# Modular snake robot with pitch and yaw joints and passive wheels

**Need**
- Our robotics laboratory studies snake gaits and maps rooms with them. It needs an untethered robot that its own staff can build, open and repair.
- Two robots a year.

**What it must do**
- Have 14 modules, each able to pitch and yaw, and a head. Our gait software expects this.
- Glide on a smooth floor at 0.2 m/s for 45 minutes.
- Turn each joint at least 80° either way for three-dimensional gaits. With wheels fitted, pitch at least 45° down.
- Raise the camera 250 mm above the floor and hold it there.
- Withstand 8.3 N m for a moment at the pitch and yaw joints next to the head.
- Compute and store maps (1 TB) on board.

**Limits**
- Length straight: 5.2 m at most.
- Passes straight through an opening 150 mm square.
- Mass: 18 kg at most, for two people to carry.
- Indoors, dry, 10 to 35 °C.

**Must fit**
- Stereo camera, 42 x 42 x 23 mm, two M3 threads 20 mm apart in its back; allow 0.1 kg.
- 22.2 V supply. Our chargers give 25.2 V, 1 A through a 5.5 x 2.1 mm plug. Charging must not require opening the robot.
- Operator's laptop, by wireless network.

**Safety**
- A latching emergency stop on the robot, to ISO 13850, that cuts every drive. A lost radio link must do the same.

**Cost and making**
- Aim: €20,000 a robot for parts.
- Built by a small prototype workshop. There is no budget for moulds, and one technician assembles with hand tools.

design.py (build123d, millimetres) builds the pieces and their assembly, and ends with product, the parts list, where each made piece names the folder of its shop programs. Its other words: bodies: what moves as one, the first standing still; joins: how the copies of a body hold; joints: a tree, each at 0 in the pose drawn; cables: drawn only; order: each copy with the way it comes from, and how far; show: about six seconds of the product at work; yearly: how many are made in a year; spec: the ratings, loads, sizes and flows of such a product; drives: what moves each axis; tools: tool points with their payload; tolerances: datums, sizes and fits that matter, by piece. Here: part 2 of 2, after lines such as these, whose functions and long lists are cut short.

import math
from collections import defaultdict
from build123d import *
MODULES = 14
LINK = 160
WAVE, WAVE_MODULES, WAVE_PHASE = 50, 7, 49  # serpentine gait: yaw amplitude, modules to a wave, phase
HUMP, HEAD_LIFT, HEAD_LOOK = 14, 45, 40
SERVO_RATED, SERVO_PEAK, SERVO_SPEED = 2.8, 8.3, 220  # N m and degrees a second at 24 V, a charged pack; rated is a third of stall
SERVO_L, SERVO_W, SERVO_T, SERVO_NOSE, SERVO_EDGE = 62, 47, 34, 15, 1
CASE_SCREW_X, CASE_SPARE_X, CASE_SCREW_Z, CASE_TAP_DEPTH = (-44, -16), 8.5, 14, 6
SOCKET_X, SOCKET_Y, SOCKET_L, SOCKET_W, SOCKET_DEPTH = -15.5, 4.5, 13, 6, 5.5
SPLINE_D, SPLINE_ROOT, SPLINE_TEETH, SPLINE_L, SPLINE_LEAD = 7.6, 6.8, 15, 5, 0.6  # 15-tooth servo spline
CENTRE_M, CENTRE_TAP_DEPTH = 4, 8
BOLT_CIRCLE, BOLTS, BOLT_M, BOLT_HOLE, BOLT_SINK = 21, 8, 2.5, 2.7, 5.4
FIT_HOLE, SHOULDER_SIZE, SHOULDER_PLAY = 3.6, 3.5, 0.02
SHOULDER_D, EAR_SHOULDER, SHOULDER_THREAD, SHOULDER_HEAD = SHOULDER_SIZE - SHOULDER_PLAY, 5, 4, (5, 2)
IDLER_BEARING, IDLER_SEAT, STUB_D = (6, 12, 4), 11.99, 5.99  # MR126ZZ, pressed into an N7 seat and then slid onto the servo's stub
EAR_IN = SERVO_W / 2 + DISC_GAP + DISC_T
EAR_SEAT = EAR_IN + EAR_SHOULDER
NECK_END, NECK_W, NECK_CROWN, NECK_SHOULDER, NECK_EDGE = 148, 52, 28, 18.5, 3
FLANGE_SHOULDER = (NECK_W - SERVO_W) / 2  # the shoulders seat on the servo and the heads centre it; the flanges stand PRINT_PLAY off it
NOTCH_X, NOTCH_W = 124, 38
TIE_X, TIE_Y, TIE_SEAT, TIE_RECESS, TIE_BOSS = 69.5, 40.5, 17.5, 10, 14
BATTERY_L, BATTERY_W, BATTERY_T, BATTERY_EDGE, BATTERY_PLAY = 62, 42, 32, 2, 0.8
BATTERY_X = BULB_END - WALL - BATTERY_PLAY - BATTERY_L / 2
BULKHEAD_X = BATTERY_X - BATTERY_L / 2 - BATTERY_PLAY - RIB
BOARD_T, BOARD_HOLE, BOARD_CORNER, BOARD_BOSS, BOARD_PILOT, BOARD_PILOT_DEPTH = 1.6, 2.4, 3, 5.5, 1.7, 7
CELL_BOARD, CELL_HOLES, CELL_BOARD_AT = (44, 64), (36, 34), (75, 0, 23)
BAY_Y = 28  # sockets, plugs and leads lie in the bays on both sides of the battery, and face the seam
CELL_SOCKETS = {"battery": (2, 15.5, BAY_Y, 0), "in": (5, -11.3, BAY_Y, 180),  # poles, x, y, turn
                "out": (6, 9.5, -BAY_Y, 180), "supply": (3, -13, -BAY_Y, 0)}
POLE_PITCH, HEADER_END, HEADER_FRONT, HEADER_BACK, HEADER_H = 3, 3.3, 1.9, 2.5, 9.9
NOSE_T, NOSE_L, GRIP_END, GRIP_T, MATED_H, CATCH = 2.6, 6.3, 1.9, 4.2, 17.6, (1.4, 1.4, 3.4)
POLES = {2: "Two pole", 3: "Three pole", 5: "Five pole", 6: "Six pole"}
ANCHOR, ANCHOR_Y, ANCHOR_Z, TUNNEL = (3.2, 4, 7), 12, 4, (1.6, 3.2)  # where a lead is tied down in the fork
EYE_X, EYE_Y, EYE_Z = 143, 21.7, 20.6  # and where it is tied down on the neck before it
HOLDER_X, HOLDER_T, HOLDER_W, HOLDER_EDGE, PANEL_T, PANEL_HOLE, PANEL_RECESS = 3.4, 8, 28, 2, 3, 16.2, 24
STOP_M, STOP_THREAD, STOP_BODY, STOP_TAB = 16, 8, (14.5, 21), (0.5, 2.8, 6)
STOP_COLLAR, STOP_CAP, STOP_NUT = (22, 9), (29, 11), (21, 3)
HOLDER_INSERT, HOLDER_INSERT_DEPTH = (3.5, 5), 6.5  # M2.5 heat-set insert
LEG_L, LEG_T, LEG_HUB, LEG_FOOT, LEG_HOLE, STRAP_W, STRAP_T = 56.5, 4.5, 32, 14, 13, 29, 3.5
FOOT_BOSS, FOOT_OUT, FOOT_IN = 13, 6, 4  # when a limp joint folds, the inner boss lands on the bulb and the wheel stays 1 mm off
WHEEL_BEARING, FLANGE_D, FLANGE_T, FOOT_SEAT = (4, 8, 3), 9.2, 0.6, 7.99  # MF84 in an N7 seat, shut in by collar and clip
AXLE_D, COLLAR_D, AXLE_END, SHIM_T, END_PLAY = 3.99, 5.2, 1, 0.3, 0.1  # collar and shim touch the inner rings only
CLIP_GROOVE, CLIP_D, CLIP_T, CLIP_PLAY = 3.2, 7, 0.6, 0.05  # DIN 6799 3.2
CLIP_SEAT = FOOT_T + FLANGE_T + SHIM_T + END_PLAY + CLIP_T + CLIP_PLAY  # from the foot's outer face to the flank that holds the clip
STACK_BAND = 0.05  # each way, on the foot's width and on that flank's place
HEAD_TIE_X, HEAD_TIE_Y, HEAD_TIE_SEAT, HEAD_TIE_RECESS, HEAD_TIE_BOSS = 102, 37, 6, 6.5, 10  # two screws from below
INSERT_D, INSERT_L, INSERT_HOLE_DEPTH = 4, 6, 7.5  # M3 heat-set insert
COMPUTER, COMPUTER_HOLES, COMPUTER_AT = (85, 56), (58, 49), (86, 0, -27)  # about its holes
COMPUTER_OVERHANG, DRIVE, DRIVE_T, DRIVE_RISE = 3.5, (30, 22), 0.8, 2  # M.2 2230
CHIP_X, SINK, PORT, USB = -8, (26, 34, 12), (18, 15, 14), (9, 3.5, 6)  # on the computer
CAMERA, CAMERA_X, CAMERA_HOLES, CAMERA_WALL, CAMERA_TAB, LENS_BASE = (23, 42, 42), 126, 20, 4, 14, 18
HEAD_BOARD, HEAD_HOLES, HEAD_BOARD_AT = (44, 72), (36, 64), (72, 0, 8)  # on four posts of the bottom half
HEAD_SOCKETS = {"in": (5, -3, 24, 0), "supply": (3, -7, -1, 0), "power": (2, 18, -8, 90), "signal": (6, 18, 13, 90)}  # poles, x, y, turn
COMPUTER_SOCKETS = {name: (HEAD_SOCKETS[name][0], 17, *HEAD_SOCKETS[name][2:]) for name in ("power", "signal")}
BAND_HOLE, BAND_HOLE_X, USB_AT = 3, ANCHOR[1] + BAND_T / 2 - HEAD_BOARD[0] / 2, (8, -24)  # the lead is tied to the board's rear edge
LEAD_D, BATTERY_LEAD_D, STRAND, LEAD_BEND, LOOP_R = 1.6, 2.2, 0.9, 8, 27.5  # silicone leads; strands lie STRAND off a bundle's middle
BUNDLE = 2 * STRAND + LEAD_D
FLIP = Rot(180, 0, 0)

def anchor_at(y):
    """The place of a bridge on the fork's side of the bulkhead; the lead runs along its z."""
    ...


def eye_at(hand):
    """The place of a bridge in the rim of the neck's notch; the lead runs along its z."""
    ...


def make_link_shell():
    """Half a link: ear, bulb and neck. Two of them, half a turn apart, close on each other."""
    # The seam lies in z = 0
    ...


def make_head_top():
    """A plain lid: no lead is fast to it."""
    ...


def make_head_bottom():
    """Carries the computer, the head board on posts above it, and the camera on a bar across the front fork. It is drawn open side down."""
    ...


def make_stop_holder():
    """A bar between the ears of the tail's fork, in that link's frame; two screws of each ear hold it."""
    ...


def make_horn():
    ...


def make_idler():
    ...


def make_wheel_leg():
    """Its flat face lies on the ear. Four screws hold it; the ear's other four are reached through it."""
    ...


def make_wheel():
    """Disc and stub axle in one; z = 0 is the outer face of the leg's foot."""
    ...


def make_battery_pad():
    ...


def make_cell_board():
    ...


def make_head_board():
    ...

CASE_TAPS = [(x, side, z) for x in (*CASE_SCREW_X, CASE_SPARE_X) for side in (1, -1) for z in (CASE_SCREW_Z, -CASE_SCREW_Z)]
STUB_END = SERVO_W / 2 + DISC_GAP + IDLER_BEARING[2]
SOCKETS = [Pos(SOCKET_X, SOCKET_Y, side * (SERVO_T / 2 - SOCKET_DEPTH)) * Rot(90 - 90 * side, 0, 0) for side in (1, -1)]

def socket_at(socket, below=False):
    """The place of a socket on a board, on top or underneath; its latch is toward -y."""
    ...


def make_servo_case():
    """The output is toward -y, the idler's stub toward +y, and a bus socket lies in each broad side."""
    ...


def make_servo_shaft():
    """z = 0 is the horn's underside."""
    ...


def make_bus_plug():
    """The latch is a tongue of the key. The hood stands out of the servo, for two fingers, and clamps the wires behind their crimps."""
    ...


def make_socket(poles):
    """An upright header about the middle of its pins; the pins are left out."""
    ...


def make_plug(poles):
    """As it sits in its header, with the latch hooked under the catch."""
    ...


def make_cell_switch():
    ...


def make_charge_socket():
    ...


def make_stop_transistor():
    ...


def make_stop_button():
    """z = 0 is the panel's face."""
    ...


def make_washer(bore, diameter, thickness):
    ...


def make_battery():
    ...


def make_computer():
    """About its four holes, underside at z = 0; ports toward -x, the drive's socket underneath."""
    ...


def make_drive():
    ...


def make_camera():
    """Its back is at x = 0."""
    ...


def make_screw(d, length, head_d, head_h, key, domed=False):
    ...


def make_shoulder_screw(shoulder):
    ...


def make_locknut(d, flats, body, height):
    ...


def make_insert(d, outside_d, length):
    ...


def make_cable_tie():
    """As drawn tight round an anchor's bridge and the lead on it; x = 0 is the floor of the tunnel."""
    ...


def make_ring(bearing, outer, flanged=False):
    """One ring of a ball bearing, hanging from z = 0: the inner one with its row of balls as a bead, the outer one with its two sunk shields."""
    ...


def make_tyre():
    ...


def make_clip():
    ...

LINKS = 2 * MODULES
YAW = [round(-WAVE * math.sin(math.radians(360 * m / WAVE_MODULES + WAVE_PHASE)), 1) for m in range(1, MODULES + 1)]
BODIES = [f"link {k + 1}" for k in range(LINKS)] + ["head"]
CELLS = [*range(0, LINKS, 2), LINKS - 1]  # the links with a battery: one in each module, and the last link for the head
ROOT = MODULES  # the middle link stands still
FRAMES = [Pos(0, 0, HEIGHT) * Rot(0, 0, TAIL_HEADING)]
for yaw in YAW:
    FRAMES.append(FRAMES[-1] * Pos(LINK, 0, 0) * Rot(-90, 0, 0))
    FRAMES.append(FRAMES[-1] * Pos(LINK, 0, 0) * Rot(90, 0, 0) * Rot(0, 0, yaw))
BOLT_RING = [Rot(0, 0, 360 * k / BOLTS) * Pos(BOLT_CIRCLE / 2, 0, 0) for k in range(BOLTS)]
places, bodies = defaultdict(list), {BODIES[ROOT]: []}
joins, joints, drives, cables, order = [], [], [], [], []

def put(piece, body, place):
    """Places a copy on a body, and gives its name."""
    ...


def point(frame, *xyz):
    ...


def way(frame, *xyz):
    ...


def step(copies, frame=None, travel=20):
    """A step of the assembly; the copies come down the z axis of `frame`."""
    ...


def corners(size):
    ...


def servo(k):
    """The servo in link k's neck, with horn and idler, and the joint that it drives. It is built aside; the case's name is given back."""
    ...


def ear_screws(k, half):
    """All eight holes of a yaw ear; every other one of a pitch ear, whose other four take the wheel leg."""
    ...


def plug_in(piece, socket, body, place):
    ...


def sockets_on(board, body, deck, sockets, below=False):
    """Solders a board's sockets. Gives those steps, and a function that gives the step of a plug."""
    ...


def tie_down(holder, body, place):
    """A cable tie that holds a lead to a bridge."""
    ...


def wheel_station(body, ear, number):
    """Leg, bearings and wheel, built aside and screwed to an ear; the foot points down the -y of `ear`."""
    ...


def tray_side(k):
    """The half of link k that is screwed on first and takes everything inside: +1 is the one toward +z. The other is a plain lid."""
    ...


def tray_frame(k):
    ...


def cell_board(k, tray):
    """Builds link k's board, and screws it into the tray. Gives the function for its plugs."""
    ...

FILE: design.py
def stop_button():
    """The button is fixed in its holder aside; the holder is screwed to the tray's ear. Gives the step of the lid's two screws."""
    body, frame = BODIES[0], FRAMES[0]
    holder, panel = put("Stop holder", body, frame), frame * Pos(HOLDER_X, 0, 0) * Rot(0, -90, 0)
    steps, screws = [step(holder)], []
    for half in (frame, frame * FLIP):
        bolts = [half * bolt for bolt in (BOLT_RING[1], BOLT_RING[-1])]
        inserts = [put("Holder insert", body, bolt * Pos(0, 0, EAR_IN)) for bolt in bolts]
        joins.extend([insert, holder, "press"] for insert in inserts)  # knurled, and melted in
        steps.append(step(inserts, half))
        screws.append(step([put("Ear screw", body, bolt * Pos(0, 0, EAR_SEAT)) for bolt in bolts], half))
    steps.append(step(put("Stop button", body, panel), panel, 40))
    steps.append(step(put("Stop nut", body, panel * FLIP * Pos(0, 0, PANEL_T)), panel * FLIP, 40))
    order.extend([{"group": "stop", "steps": steps}, step("@stop", frame * FLIP, 60), screws[0]])
    return screws[1]


def link(k):
    body, frame, side = BODIES[k], FRAMES[k], tray_side(k)
    halves = [tray_frame(k), tray_frame(k) * FLIP]
    tray, lid = [put("Link shell", body, half) for half in halves]
    plug = cell_board(k, tray) if k in CELLS else None
    first = f"@tray {k + 1}" if plug else tray
    if k:
        order.extend([step(first, halves[0], 60), ear_screws(k, halves[0])])
    else:
        order.append(step(first))
    lid_screws = None if k else stop_button()
    if plug:
        order.extend(plug(name) for name in (["supply"] if k % 2 else ["in", "out"]))
    order.append(tie_down(tray, body, halves[0] * anchor_at(side * ANCHOR_Y)))
    case = servo(k)
    order.append(step(f"@servo {k + 1}", halves[1], 60))
    if plug:
        centre = frame * Pos(BATTERY_X, 0, 0)
        faces = [centre * turn * Pos(0, 0, BATTERY_T / 2) for turn in (FLIP, Location())]
        battery, pads = put("Battery", body, centre), [put("Battery pad", body, face) for face in faces]
        joins.extend([pad, battery, "glue"] for pad in pads)  # self-adhesive
        order.append({"group": f"pack {k + 1}", "steps": [step(battery), *map(step, pads, faces)]})
        order.extend([step(f"@pack {k + 1}", halves[1], 60), plug("battery")])
    order.extend([step(lid, halves[1], 60), lid_screws or ear_screws(k, halves[1])])
    for half in halves:
        tie = half * Pos(TIE_X, -TIE_Y, 0)
        order.append(step(put("Shell nut", body, tie * FLIP * Pos(0, 0, TIE_SEAT)), tie * FLIP, 30))
        order.append(step(put("Shell screw", body, tie * Pos(0, 0, TIE_SEAT)), tie, 70))
    for hand in (1, -1):
        seats = [frame * Pos(LINK + x, hand * NECK_W / 2, z) * Rot(-90 * hand, 0, 0) for x in CASE_SCREW_X for z in (CASE_SCREW_Z, -CASE_SCREW_Z)]
        order.append(step([put("Neck screw", body, seat) for seat in seats], seats[0]))
    order.extend(plug_in("Bus plug", case, body, frame * Pos(LINK, 0, 0) * socket) for socket in SOCKETS)  # from outside, through the notches
    order.append(tie_down(lid, body, halves[1] * eye_at(-side)))
    if k % 2:
        wheel_station(body, frame * Rot(0, 0, 180), k)
        wheel_station(body, frame * FLIP, k + 1)


def head():
    frame = FRAMES[LINKS]
    top, bottom = put("Head top", "head", frame), put("Head bottom", "head", frame * FLIP)
    deck, upper_deck = frame * Pos(COMPUTER_AT), frame * Pos(HEAD_BOARD_AT)
    slot = deck * Pos(0, 0, -DRIVE_RISE)
    computer, board = put("Computer", "head", deck), put("Head board", "head", upper_deck)
    order.append({"group": "computer", "steps": [
        step(computer),
        {"put": [put("Solid-state drive", "head", slot)], "from": way(slot, 1, 0, 0), "travel": 40},
        step(put("Drive screw", "head", slot * Pos(DRIVE[0] / 2, 0, -DRIVE_T) * FLIP), slot * FLIP),
    ]})
    steps, plug = sockets_on(board, "head", upper_deck, HEAD_SOCKETS)
    order.append({"group": "head board", "steps": [step(board), *steps]})
    back = frame * Pos(CAMERA_X - CAMERA_WALL, 0, 0) * Rot(0, -90, 0)
    order.append({"group": "head bottom", "steps": [
        step(bottom),
        step("@computer", frame, 60),
        step([put("Board screw", "head", deck * hole * Pos(0, 0, BOARD_T)) for hole in corners(COMPUTER_HOLES)], frame, 60),
        step(put("Stereo camera", "head", frame * Pos(CAMERA_X, 0, 0)), frame, 60),
        step([put("Camera screw", "head", back * Pos(0, side * CAMERA_HOLES / 2, 0)) for side in (1, -1)], back, 15),
        step("@head board", frame, 60),
        step([put("Board screw", "head", upper_deck * hole * Pos(0, 0, BOARD_T)) for hole in corners(HEAD_HOLES)], frame),
        *[plug_in(f"{POLES[socket[0]]} plug", computer, "head", deck * socket_at(socket)) for socket in COMPUTER_SOCKETS.values()],
        *map(plug, COMPUTER_SOCKETS),
    ]})
    order.extend([step("@head bottom", frame * FLIP, 60), ear_screws(LINKS, frame * FLIP), plug("in"), plug("supply")])
    edge = Plane(((ANCHOR[1] - HEAD_BOARD[0]) / 2, 0, -TUNNEL[0]), x_dir=(0, 0, -1), z_dir=(0, 1, 0))
    order.append(tie_down(board, "head", upper_deck * Location(edge)))
    seams = [frame * Pos(HEAD_TIE_X, side * HEAD_TIE_Y, 0) * FLIP for side in (1, -1)]
    inserts = [put("Head insert", "head", seam) for seam in seams]
    joins.extend([insert, top, "press"] for insert in inserts)  # knurled, and melted in
    order.extend([{"group": "head top", "steps": [step(top), step(inserts, seams[0])]}, step("@head top", frame, 60), ear_screws(LINKS, frame)])
    order.append(step([put("Head screw", "head", seam * Pos(0, 0, HEAD_TIE_SEAT)) for seam in seams], seams[0], 50))
    for number, ear in enumerate((Rot(90, 0, 0), Rot(90, 0, 0) * Rot(0, 180, 0)), LINKS + 1):
        ear = frame * Pos(LINK, 0, 0) * ear
        wheel_station("head", ear, number)
        order.append(step([put("Leg nut", "head", ear * Pos(0, 0, EAR_IN) * bolt * FLIP) for bolt in BOLT_RING[1::2]], ear * FLIP, 10))


for k in range(LINKS):
    link(k)
head()
joints.sort(key=lambda joint: abs(BODIES.index(joint["on"]) - ROOT))

# Supply and signals
# - 15 power cells: 6S battery, 22.2 V 30 A -> two pole plug -> cell board: 6.3 A fuse -> cell switch, which isolates the pack.
#   The pack is charged in place, at 25.2 V 1 A, through the socket in the bulb's opening, a 1.5 A resetting fuse and a diode:
#   the socket's contacts are dead until the charger is plugged in.
# - Drives, 14 cells: switch -> two stop transistors in series, 50 A -> six pole plug, 22.2 V 5 A peak -> pitch servo -> yaw servo, 2.5 A each at stall.
#   Each servo holds its own motor driver and encoder, and has no brake. No plus wire joins two cells.
# - Head, the 15th cell: switch -> three pole plug, 22.2 V 0.9 A -> head board, 5 V 5 A -> two pole plug -> computer 2.5 A, its drive 0.7 A
#   and, by USB, the stereo camera 0.4 A; with the bus driver, 3.7 A. The head stays on when the drives are cut.
# - RS-485 (A, B, ground): computer -> six pole plug -> head board -> five pole plug -> yaw servo -> pitch servo -> cell board -> the module
#   behind. 120 ohm end the bus on the first cell board and on the head board, which also holds it at mark while nobody sends.
# - Stop loop, 22.2 V 6 mA, a pair of its own from board to board, past the servos. One wire runs from the head board to the stop button in
#   the tail; the other comes back from the button's closed contact and holds all 28 stop transistors on. The head board feeds it only
#   while the computer's control loop toggles a heartbeat, which it does while it hears the operator's radio. So the button, a hung computer,
#   a lost radio, a flat head cell or a parted lead cuts all 28 drives. The computer reads the loop, and after a stop waits for a restart.
# - Stop test, before each start: a small controller on each module's cell board, on the bus by an eighth-load driver, opens the two transistors
#   in turn and reads the voltage behind them, which must fall each time. It can open them, never close them. Then the computer waits until
#   a press of the button breaks the loop.
# - A bus lead has four silicone wires of 0.5 mm2, and is drawn as two strands; the stop pair and the head's supply are one each
# - Over each joint the bundle is tied to the neck before it and to the fork behind it, with 120 mm or more free; the whole swing takes 105.

AHEAD, BACK, LEFT, RIGHT, RISE, FALL = (1, 0, 0), (-1, 0, 0), (0, 1, 0), (0, -1, 0), (0, 0, 1), (0, 0, -1)
BUS, STOP, SUPPLY, PAIR = [(-1, -1), (1, -1)], [(1, 1)], [(-1, 1)], [(-1, 0), (1, 0)]  # strands in a bundle: across, and over one another
HOOD_X, PLUG_Z = LINK + SOCKET_X - SOCKET_L / 2, CELL_BOARD_AT[2] - MATED_H
TIED_X, TIED_Y = BULKHEAD_X - ANCHOR[0] - BUNDLE / 2, EYE_Y - ANCHOR[0] - BUNDLE / 2
RISER_X, CHANNEL_Z, BAY_Z = 101, 22, -3  # where a lead leaves its bay, passes the battery, and lies in the bay


def on_link(k, *spots, side=1):
    """Spots of a bundle on link k: place, direction, and the way its strands lie side by side. Side -1 mirrors them in z."""
    frames = [(at, ahead, Vector(across).normalized(), Vector(across).cross(Vector(ahead)).normalized()) for at, ahead, across in spots]
    return [(k, *[Vector(x, y, side * z) for x, y, z in frame]) for frame in frames]


def lead(spots, strands, d=LEAD_D, apart=STRAND, finishes=("black rubber", "black rubber")):
    for (i, j), finish in zip(strands, finishes):
        through = [[BODIES[k], point(FRAMES[k], *(at + (across * i + over * j) * apart)), way(FRAMES[k], *ahead)] for k, at, ahead, across, over in spots]
        cables.append({"d": d, "finish": finish, "through": through})


def plug_x(name):
    return CELL_BOARD_AT[0] + CELL_SOCKETS[name][1]


def to_neck(k, hand, side):
    """From the bay on that hand, over the battery's corner and through the slot in the end wall."""
    inward, across = (0, -hand, 0), (-hand, 0, 0)
    return on_link(k, ((RISER_X, hand * BAY_Y, CHANNEL_Z - LEAD_BEND), RISE, across), ((RISER_X, hand * (BAY_Y - LEAD_BEND), CHANNEL_Z), inward, across),
                   ((RISER_X, hand * LEAD_BEND, CHANNEL_Z), inward, across), ((RISER_X + LEAD_BEND, 0, CHANNEL_Z), AHEAD, RIGHT), side=side)


def to_servo(k, hand):
    """Through the tray's channel into the servo's first plug."""
    return to_neck(k, hand, tray_side(k)) + on_link(k, ((HOOD_X, SOCKET_Y, EYE_Z), AHEAD, RIGHT), side=tray_side(k))


def past_servo(k, hand):
    """Through the lid's channel toward the tie on the neck."""
    return to_neck(k, hand, -tray_side(k)) + on_link(k, ((NOTCH_X + 5, TIED_Y / 2, CHANNEL_Z - 0.7), (1, 0.8, 0), (0.8, -1, 0)), side=-tray_side(k))


def from_servo(k):
    """From the servo's second plug in a half turn toward the tie on the neck, so that no pull reaches the crimps."""
    radius = (TIED_Y - SOCKET_Y) / 2
    return on_link(k, ((HOOD_X, SOCKET_Y, EYE_Z), BACK, LEFT), ((HOOD_X - radius, SOCKET_Y + radius, EYE_Z), LEFT, AHEAD),
                   ((HOOD_X, TIED_Y, EYE_Z), AHEAD, RIGHT), side=-tray_side(k))


def round_joint(k):
    """From the tie on the neck before link k, round the servo's nose, into the slack loop in link k's fork."""
    bend = 0 if k % 2 else YAW[k // 2 - 1]  # toward the lead
    turn_y = -8 - LOOP_R * math.radians(bend) / 2
    spots = []
    for angle in [70 - bend, (70 - bend) / 2] if bend < 0 else [70 - bend]:
        cos, sin = math.cos(math.radians(angle)), math.sin(math.radians(angle))
        spots.append(((LOOP_R * cos, LOOP_R * sin, -TIED_Y), (sin, -cos, 0), RISE))
    spots += [((LOOP_R + 1, min(turn_y, 0), -TIED_Y), RIGHT, RISE), ((LOOP_R + 6, turn_y - 11, -6), (0.5, 0, 1), LEFT)]
    return on_link(k - 1, ((EYE_X, TIED_Y, EYE_Z), AHEAD, RIGHT), side=tray_side(k)) + on_link(k, *spots, side=tray_side(k))


def into_bay(k):
    """Through the tie in the fork and the notch in the bulkhead."""
    return on_link(k, ((TIED_X, ANCHOR_Y, ANCHOR_Z), LEFT, FALL), ((TIED_X, BAY_Y - LEAD_BEND, ANCHOR_Z), LEFT, FALL),
                   ((TIED_X + LEAD_BEND, BAY_Y, ANCHOR_Z - 1), (1, 0, -0.4), (-0.4, 0, -1)),
                   ((plug_x("in") - LEAD_BEND + 1, BAY_Y, BAY_Z + 1), AHEAD, FALL), side=tray_side(k))


def into_board(k):
    return into_bay(k) + on_link(k, ((plug_x("in"), BAY_Y, PLUG_Z), RISE, AHEAD))


def head_plug(name):
    return HEAD_BOARD_AT[0] + HEAD_SOCKETS[name][1], HEAD_SOCKETS[name][2], HEAD_BOARD_AT[2] + BOARD_T + MATED_H


def into_head(name):
    """Through the tie on the head board's rear edge, and over into a plug."""
    tied_x, tied_z = HEAD_BOARD_AT[0] + (ANCHOR[1] - HEAD_BOARD[0]) / 2, HEAD_BOARD_AT[2] + BOARD_T + BUNDLE / 2
    x, y, z = head_plug(name)
    over = Vector(x - tied_x, y - LEAD_BEND - 2, 0).normalized()
    across = (-over.Y, over.X, 0)
    return on_link(LINKS, ((tied_x - LEAD_BEND, -LEAD_BEND - 2, tied_z - 1), (1, 0, 0.4), (0.4, 0, -1)), ((tied_x, -2, tied_z), LEFT, FALL),
                   ((tied_x, 2, tied_z), LEFT, FALL), ((tied_x, LEAD_BEND + 2, z - 4), RISE, LEFT),
                   (((tied_x + x) / 2, (LEAD_BEND + 2 + y) / 2, z + LEAD_BEND - 1), over, across), ((x, y, z), FALL, across))


for k in CELLS:
    side, x = tray_side(k), plug_x("battery")
    lead(on_link(k, ((x - 20, side * BATTERY_W / 2, -9), (1, side, 0), RISE), ((x - LEAD_BEND - 2, side * BAY_Y, -6), (1, 0, 0.4), RISE),
                 ((x, side * BAY_Y, PLUG_Z), RISE, BACK), side=side), PAIR, BATTERY_LEAD_D, POLE_PITCH / 2, ("red rubber", "black rubber"))
lead(on_link(0, ((HOLDER_X + STOP_BODY[1] + STOP_TAB[2], 0, 0), AHEAD, FALL)) + into_board(0), PAIR, finishes=("yellow rubber", "yellow rubber"))
for k in range(0, LINKS, 2):
    outlet = on_link(k, ((plug_x("out"), -BAY_Y, PLUG_Z), FALL, BACK))
    lead(outlet + on_link(k, (((plug_x("out") + RISER_X) / 2, -BAY_Y, BAY_Z), AHEAD, FALL)) + to_servo(k, -1), BUS)
    middle = round_joint(k + 1) + into_bay(k + 1)
    lead(from_servo(k) + middle + on_link(k + 1, ((BATTERY_X, BAY_Y, BAY_Z), AHEAD, LEFT), ((RISER_X - 10, BAY_Y, BAY_Z), AHEAD, RISE), side=-1)
         + to_servo(k + 1, 1), BUS)
    last = round_joint(k + 2) + (into_board(k + 2) if k + 2 < LINKS else into_head("in"))
    lead(from_servo(k + 1) + last, BUS)
    lead(outlet + past_servo(k, -1) + middle + on_link(k + 1, ((RISER_X - 14, BAY_Y, 2 * BAY_Z), AHEAD, FALL), side=-1) + past_servo(k + 1, 1) + last, STOP)
lead(on_link(LINKS - 1, ((plug_x("supply"), BAY_Y, PLUG_Z), FALL, AHEAD), ((BATTERY_X, BAY_Y + 2, 3 * BAY_Z), AHEAD, FALL), side=-1)
     + past_servo(LINKS - 1, 1) + round_joint(LINKS) + into_head("supply"), SUPPLY)
for name, (poles, to_x, _, _) in COMPUTER_SOCKETS.items():
    (x, y, z), to_x, to_z = head_plug(name), COMPUTER_AT[0] + to_x, COMPUTER_AT[2] + BOARD_T + MATED_H
    lead(on_link(LINKS, ((x, y, z), RISE, LEFT), (((x + to_x) / 2, y, z + (to_x - x) / 2), AHEAD, LEFT), ((to_x, y, z), FALL, LEFT), ((to_x, y, to_z), FALL, LEFT)),
         PAIR, apart=POLE_PITCH * poles / 4)
usb = (COMPUTER_AT[0] + USB_AT[0], USB_AT[1], COMPUTER_AT[2] + BOARD_T + USB[2])
lead(on_link(LINKS, ((CAMERA_X + 8, -CAMERA[1] / 2, 4), RIGHT, RISE), ((CAMERA_X, -28, 4), BACK, RISE),
             ((usb[0] + 12, usb[1] - 2, 2), BACK, LEFT), (usb, FALL, LEFT)), PAIR)


show = [{"move": {f"yaw {m + 1}": round(-WAVE * math.sin(math.radians(360 * (m + 1) / WAVE_MODULES + WAVE_PHASE + phase)) - YAW[m], 1)
                  for m in range(MODULES)}, "seconds": 0.35, "steady": True} for phase in range(45, 361, 45)]
show.append({"move": {f"yaw {m + 1}": -YAW[m] for m in range(MODULES)}, "seconds": 0.7})
for humps in ((2, 5, 9, 12), (3, 6, 10, 13), ()):
    show.append({"move": {f"pitch {m}": HUMP * (2 * (m in humps) - (m - 1 in humps) - (m + 1 in humps)) for m in range(1, MODULES + 1)}, "seconds": 0.45})
# The legs under the rising head tilt, so the module behind them dips to keep their wheels on the floor
for lift in (HEAD_LIFT * quarter / 4 for quarter in range(1, 5)):
    dip = round(math.degrees(math.asin(LEG_L * (1 - math.cos(math.radians(lift))) / (2 * LINK))) - 0.12, 2)
    show.append({"move": {"pitch 1": -lift, f"pitch {MODULES - 1}": dip, f"pitch {MODULES}": -lift - dip}, "seconds": 0.15, "steady": True})
show += [{"move": {f"yaw {MODULES}": side * HEAD_LOOK - YAW[-1]}, "seconds": 0.6} for side in (1, -1)]

if __name__ == "__main__":
    link_shell, horn, idler, wheel_leg, wheel = make_link_shell(), make_horn(), make_idler(), make_wheel_leg(), make_wheel()
    battery, battery_pad, cell_board = make_battery(), make_battery_pad(), make_cell_board()
    servo_case, servo_shaft, bus_plug, tyre, clip = make_servo_case(), make_servo_shaft(), make_bus_plug(), make_tyre(), make_clip()
    idler_inner, idler_outer = make_ring(IDLER_BEARING, False), make_ring(IDLER_BEARING, True)
    wheel_inner, wheel_outer = make_ring(WHEEL_BEARING, False), make_ring(WHEEL_BEARING, True, flanged=True)
    ear_screw, neck_screw, leg_screw = make_shoulder_screw(EAR_SHOULDER), make_shoulder_screw(FLANGE_SHOULDER), make_screw(BOLT_M, 16, 4.5, 2.5, 2)
    horn_screw, idler_screw = (make_screw(CENTRE_M, length, 7.6, 2.2, 2.5, domed=True) for length in (10, 6))
    shell_screw, head_screw, camera_screw = (make_screw(3, length, 5.5, 3, 2.5) for length in (40, 10, 8))
    board_screw, drive_screw = make_screw(2.2, 6.5, 4.2, 1.8, 1.5, domed=True), make_screw(2, 4, 4, 1.6, 1.5, domed=True)
    shell_nut, leg_nut = make_locknut(3, 5.5, 2.4, 4), make_locknut(BOLT_M, 5, 2, 2.75)
    head_insert, holder_insert, cable_tie = make_insert(3, INSERT_D, INSERT_L), make_insert(BOLT_M, *HOLDER_INSERT), make_cable_tie()
    wheel_shim, stop_nut = make_washer(WHEEL_BEARING[0], COLLAR_D, SHIM_T), make_washer(STOP_M, *STOP_NUT)
    cell_switch, charge_socket, stop_transistor = make_cell_switch(), make_charge_socket(), make_stop_transistor()
    socket_2, socket_3, socket_5, socket_6 = map(make_socket, POLES)
    plug_2, plug_3, plug_5, plug_6 = map(make_plug, POLES)
    assembly = Compound(children=[
        *[place * link_shell for place in places["Link shell"]],  # Link shell
        *[place * servo_case for place in places["Servo case"]],  # Servo case
        *[place * servo_shaft for place in places["Servo shaft"]],  # Servo shaft
        *[place * horn for place in places["Horn"]],  # Horn
        *[place * horn_screw for place in places["Horn screw"]],  # Horn screw
        *[place * idler for place in places["Idler"]],  # Idler
        *[place * idler_inner for place in places["Idler bearing inner ring"]],  # Idler bearing inner ring
        *[place * idler_outer for place in places["Idler bearing outer ring"]],  # Idler bearing outer ring
        *[place * idler_screw for place in places["Idler screw"]],  # Idler screw
        *[place * bus_plug for place in places["Bus plug"]],  # Bus plug
        *[place * ear_screw for place in places["Ear screw"]],  # Ear screw
        *[place * neck_screw for place in places["Neck screw"]],  # Neck screw
        *[place * shell_screw for place in places["Shell screw"]],  # Shell screw
        *[place * shell_nut for place in places["Shell nut"]],  # Shell nut
        *[place * battery for place in places["Battery"]],  # Battery
        *[place * battery_pad for place in places["Battery pad"]],  # Battery pad
        *[place * cell_board for place in places["Cell board"]],  # Cell board
        *[place * cell_switch for place in places["Cell switch"]],  # Cell switch
        *[place * charge_socket for place in places["Charge socket"]],  # Charge socket
        *[place * stop_transistor for place in places["Stop transistor"]],  # Stop transistor
        *[place * socket_2 for place in places["Two pole socket"]],  # Two pole socket
        *[place * socket_3 for place in places["Three pole socket"]],  # Three pole socket
        *[place * socket_5 for place in places["Five pole socket"]],  # Five pole socket
        *[place * socket_6 for place in places["Six pole socket"]],  # Six pole socket
        *[place * plug_2 for place in places["Two pole plug"]],  # Two pole plug
        *[place * plug_3 for place in places["Three pole plug"]],  # Three pole plug
        *[place * plug_5 for place in places["Five pole plug"]],  # Five pole plug
        *[place * plug_6 for place in places["Six pole plug"]],  # Six pole plug
        *[place * board_screw for place in places["Board screw"]],  # Board screw
        *[place * cable_tie for place in places["Cable tie"]],  # Cable tie
        *[place * wheel_leg for place in places["Wheel leg"]],  # Wheel leg
        *[place * leg_screw for place in places["Leg screw"]],  # Leg screw
        *[place * leg_nut for place in places["Leg nut"]],  # Leg nut
        *[place * wheel_inner for place in places["Wheel bearing inner ring"]],  # Wheel bearing inner ring
        *[place * wheel_outer for place in places["Wheel bearing outer ring"]],  # Wheel bearing outer ring
        *[place * wheel for place in places["Wheel"]],  # Wheel
        *[place * tyre for place in places["Tyre"]],  # Tyre
        *[place * wheel_shim for place in places["Wheel shim"]],  # Wheel shim
        *[place * clip for place in places["Wheel clip"]],  # Wheel clip
        places["Stop holder"][0] * make_stop_holder(),  # Stop holder-1
        *[place * holder_insert for place in places["Holder insert"]],  # Holder insert
        places["Stop button"][0] * make_stop_button(),  # Stop button-1
        places["Stop nut"][0] * stop_nut,  # Stop nut-1
        places["Head top"][0] * make_head_top(),  # Head top-1
        places["Head bottom"][0] * make_head_bottom(),  # Head bottom-1
        *[place * head_insert for place in places["Head insert"]],  # Head insert
        *[place * head_screw for place in places["Head screw"]],  # Head screw
        places["Head board"][0] * make_head_board(),  # Head board-1
        places["Computer"][0] * make_computer(),  # Computer-1
        places["Solid-state drive"][0] * make_drive(),  # Solid-state drive-1
        places["Drive screw"][0] * drive_screw,  # Drive screw-1
        places["Stereo camera"][0] * make_camera(),  # Stereo camera-1
        *[place * camera_screw for place in places["Camera screw"]],  # Camera screw
    ])

SERVO = "bus servo, brushless 24 V 2.5 A, 8.3 N m, steel gears, RS-485, 12-bit magnetic encoder, 62 x 34 x 47"
STOP_BUTTON = "emergency stop button, 16 mm, latching 29 mm mushroom, twist release, 1 NC positive-opening contact 30 V 1 A"
LILAC, TEAL, ROSE = "#a5a3c4 plastic", "#3fa6b5", "#dfbcb2"


def tapped(d, pitch, start, end):
    return {"male": False, "d": d, "pitch": pitch, "from": start, "to": end}


def shoulder_screw(shoulder, grams):
    return {"bought": f"socket shoulder screw {SHOULDER_SIZE} x {shoulder:g}, M{BOLT_M} x {SHOULDER_THREAD}, class 10.9", "material": "alloy steel 42CrMo4",
            "finish": "zinc steel", "grams": grams,
            "threads": [{"male": True, "d": BOLT_M, "pitch": 0.45, "from": [0, 0, -shoulder], "to": [0, 0, -shoulder - SHOULDER_THREAD]}]}


product = {
    "name": "Modular snake robot with pitch and yaw joints and passive wheels",
    "yearly": 2,
    "pieces": {
        "Link shell": {"folder": "link_shell", "material": "PA12", "finish": LILAC},
        "Head top": {"folder": "head_top", "material": "PA12", "finish": LILAC},
        "Head bottom": {"folder": "head_bottom", "material": "PA12", "finish": LILAC},
        "Stop holder": {"folder": "stop_holder", "material": "PA12", "finish": LILAC},
        "Horn": {"folder": "horn", "material": "steel C45", "finish": f"{TEAL} paint"},  # stall puts 115 MPa on its serration
        "Idler": {"folder": "idler", "material": "aluminium 6061-T6", "finish": f"{TEAL} anodised aluminium"},
        "Wheel leg": {"folder": "wheel_leg", "material": "aluminium 6061-T6", "finish": "white paint"},
        "Wheel": {"folder": "wheel", "material": "aluminium 7075-T6", "finish": f"{ROSE} anodised aluminium"},
        "Battery pad": {"folder": "battery_pad", "material": "foam", "finish": "dark grey plastic"},
        "Cell board": {"folder": "cell_board", "material": "FR4", "finish": "green plastic"},
        "Head board": {"folder": "head_board", "material": "FR4", "finish": "green plastic"},
        "Servo case": {"bought": SERVO, "material": "aluminium 6061-T6", "finish": "#4e5050 paint", "grams": 210, "threads": [
            *[tapped(BOLT_M, 0.45, [x, side * SERVO_W / 2, z], [x, side * (SERVO_W / 2 - CASE_TAP_DEPTH), z]) for x, side, z in CASE_TAPS],
            tapped(CENTRE_M, 0.7, [0, STUB_END, 0], [0, STUB_END - CENTRE_TAP_DEPTH, 0])]},
        "Servo shaft": {"bought": SERVO, "material": "steel C45", "finish": "steel", "grams": 5, "threads": [
            tapped(CENTRE_M, 0.7, [0, 0, SPLINE_L], [0, 0, SPLINE_L - CENTRE_TAP_DEPTH])]},
        "Idler bearing inner ring": {"bought": "ball bearing MR126ZZ 6 x 12 x 4", "material": "bearing steel 100Cr6", "finish": "steel", "grams": 0.6},
        "Idler bearing outer ring": {"bought": "ball bearing MR126ZZ 6 x 12 x 4", "material": "bearing steel 100Cr6", "finish": "steel", "grams": 1.1},
        "Wheel bearing inner ring": {"bought": "flanged ball bearing MF84ZZ 4 x 8 x 3", "material": "bearing steel 100Cr6", "finish": "steel", "grams": 0.2},
        "Wheel bearing outer ring": {"bought": "flanged ball bearing MF84ZZ 4 x 8 x 3", "material": "bearing steel 100Cr6", "finish": "steel", "grams": 0.4},
        "Tyre": {"bought": "silicone tyre ring 28 x 2.5", "material": "silicone", "finish": f"{ROSE} plastic", "grams": 0.6},  # stretched 7%
        "Wheel shim": {"bought": "bearing shim washer 4 x 5.2 x 0.3", "material": "stainless steel 304", "finish": "steel", "grams": 0.02},
        "Bus plug": {"bought": "keyed 4-pole latching crimp plug with strain-relief hood, 7 A", "material": "PA6", "finish": "white plastic", "grams": 0.9},
        **{f"{name} socket": {"bought": f"board connector Micro-Fit 3.0, upright header 43650-0{poles}15 with {poles} solder terminals, 7 A",
                              "finish": "black plastic", "grams": 0.3 * poles} for poles, name in POLES.items()},
        **{f"{name} plug": {"bought": f"cable connector Micro-Fit 3.0, latching plug 43645-0{poles}00 with {poles} crimp terminals, 7 A",
                            "finish": "black plastic", "grams": 0.3 * poles} for poles, name in POLES.items()},
        "Cell switch": {"bought": "miniature toggle switch with 7.5 mm lever and solder pins, 6 A 28 V DC", "finish": "#2c2a3a plastic", "grams": 4},

        "Charge socket": {"bought": "upright DC power socket 5.5 x 2.1 with solder pins, 30 V 5 A", "finish": "black plastic", "grams": 4},
        "Stop transistor": {"bought": "power MOSFET 60 V 50 A, surface mount, 5 x 6", "finish": "black plastic", "grams": 0.1},
        "Stop button": {"bought": STOP_BUTTON, "finish": "#c0281e plastic", "grams": 13,
                        "threads": [{"male": True, "d": STOP_M, "pitch": 1, "from": [0, 0, 0], "to": [0, 0, -STOP_THREAD]}]},
        "Stop nut": {"bought": "locking ring M16 x 1 for a panel button", "material": "PA6", "finish": "black plastic", "grams": 0.5,
                     "threads": [tapped(STOP_M, 1, [0, 0, 0], [0, 0, STOP_NUT[1]])]},
        "Cable tie": {"bought": "cable tie 2.5 x 100", "material": "PA6", "finish": "black plastic", "grams": 0.1},
        "Battery": {"bought": "lithium polymer battery pack 6S 22.2 V 1000 mAh 30C with protection circuit, balancer, thermistor and keyed lead",
                    "finish": "#2b3f78 plastic", "grams": 175},
        "Computer": {"bought": "single-board computer 85 x 56, 8 GB, WLAN, 5 V 2.5 A, with heat sink and fan", "finish": "#24282c plastic", "grams": 70,
                     "threads": [tapped(2, 0.4, [DRIVE[0] / 2, 0, -DRIVE_RISE], [DRIVE[0] / 2, 0, BOARD_T])]},
        "Solid-state drive": {"bought": "solid-state drive M.2 2230, 1 TB", "finish": "black plastic", "grams": 3},
        "Stereo camera": {"bought": "stereo camera 1280 x 720 with inertial unit, USB 5 V 0.4 A, 42 x 42 x 23", "finish": "#2c2a3a paint", "grams": 60,
                          "threads": [tapped(3, 0.5, [0, y, 0], [6, y, 0]) for y in (CAMERA_HOLES / 2, -CAMERA_HOLES / 2)]},
        # Every screw in a metal thread without a locknut goes in with medium thread locker, which no join names
        # Ear and neck screws are tightened to 0.5 N m: more sinks their narrow shoulders into the aluminium
        "Ear screw": shoulder_screw(EAR_SHOULDER, 0.8),
        "Leg screw": {"bought": "ISO4762 M2.5x16", "finish": "zinc steel"},
        "Leg nut": {"bought": "ISO10511 M2.5"},
        "Neck screw": shoulder_screw(FLANGE_SHOULDER, 0.6),
        "Horn screw": {"bought": "ISO7380 M4x10", "finish": f"{TEAL} paint"},
        "Idler screw": {"bought": "ISO7380 M4x6", "finish": f"{TEAL} paint"},
        "Shell screw": {"bought": "ISO4762 M3x40", "finish": "zinc steel"},
        "Shell nut": {"bought": "ISO10511 M3"},
        "Head screw": {"bought": "ISO4762 M3x10", "finish": "zinc steel"},
        "Head insert": {"bought": "INSERT M3x6"},
        "Holder insert": {"bought": "INSERT M2.5x5"},
        "Board screw": {"bought": "TAPPING 2.2x6.5"},
        "Camera screw": {"bought": "ISO4762 M3x8", "finish": "zinc steel"},
        "Drive screw": {"bought": "ISO7045 M2x4"},
        "Wheel clip": {"bought": "DIN6799 3.2"},
    },
    "bodies": bodies,
    "joins": joins,
    "joints": joints,
    "drives": drives,
    "cables": cables,
    "order": order,
    "show": show,
    "tools": [{"on": "Stereo camera-1", "at": point(FRAMES[LINKS], CAMERA_X + CAMERA[0], 0, 0), "payload_kg": 0.1}],
    "tolerances": {
        "Wheel leg": {"datums": [[FOOT_BOSS / 2 - 1, -LEG_L, FOOT_OUT], [FOOT_SEAT / 2, -LEG_L, -FOOT_IN / 2], point(BOLT_RING[1], BOLT_HOLE / 2, 0, LEG_T / 2)],
                      "features": [{"at": [FOOT_BOSS / 2 - 1, -LEG_L, -FOOT_IN], "place": STACK_BAND}]},
        "Wheel": {"datums": [[(AXLE_D + COLLAR_D) / 4, 0, FLANGE_T]], "features": [{"at": [(AXLE_D + CLIP_GROOVE) / 4, 0, -CLIP_SEAT], "place": STACK_BAND}]},
    },
    "spec": {
        "grams": 14500,
        "volts": 22.2,
        "loads": [{"joint": f"{kind} {MODULES}", "newton_metres": SERVO_PEAK} for kind in ("pitch", "yaw")],
    },
}
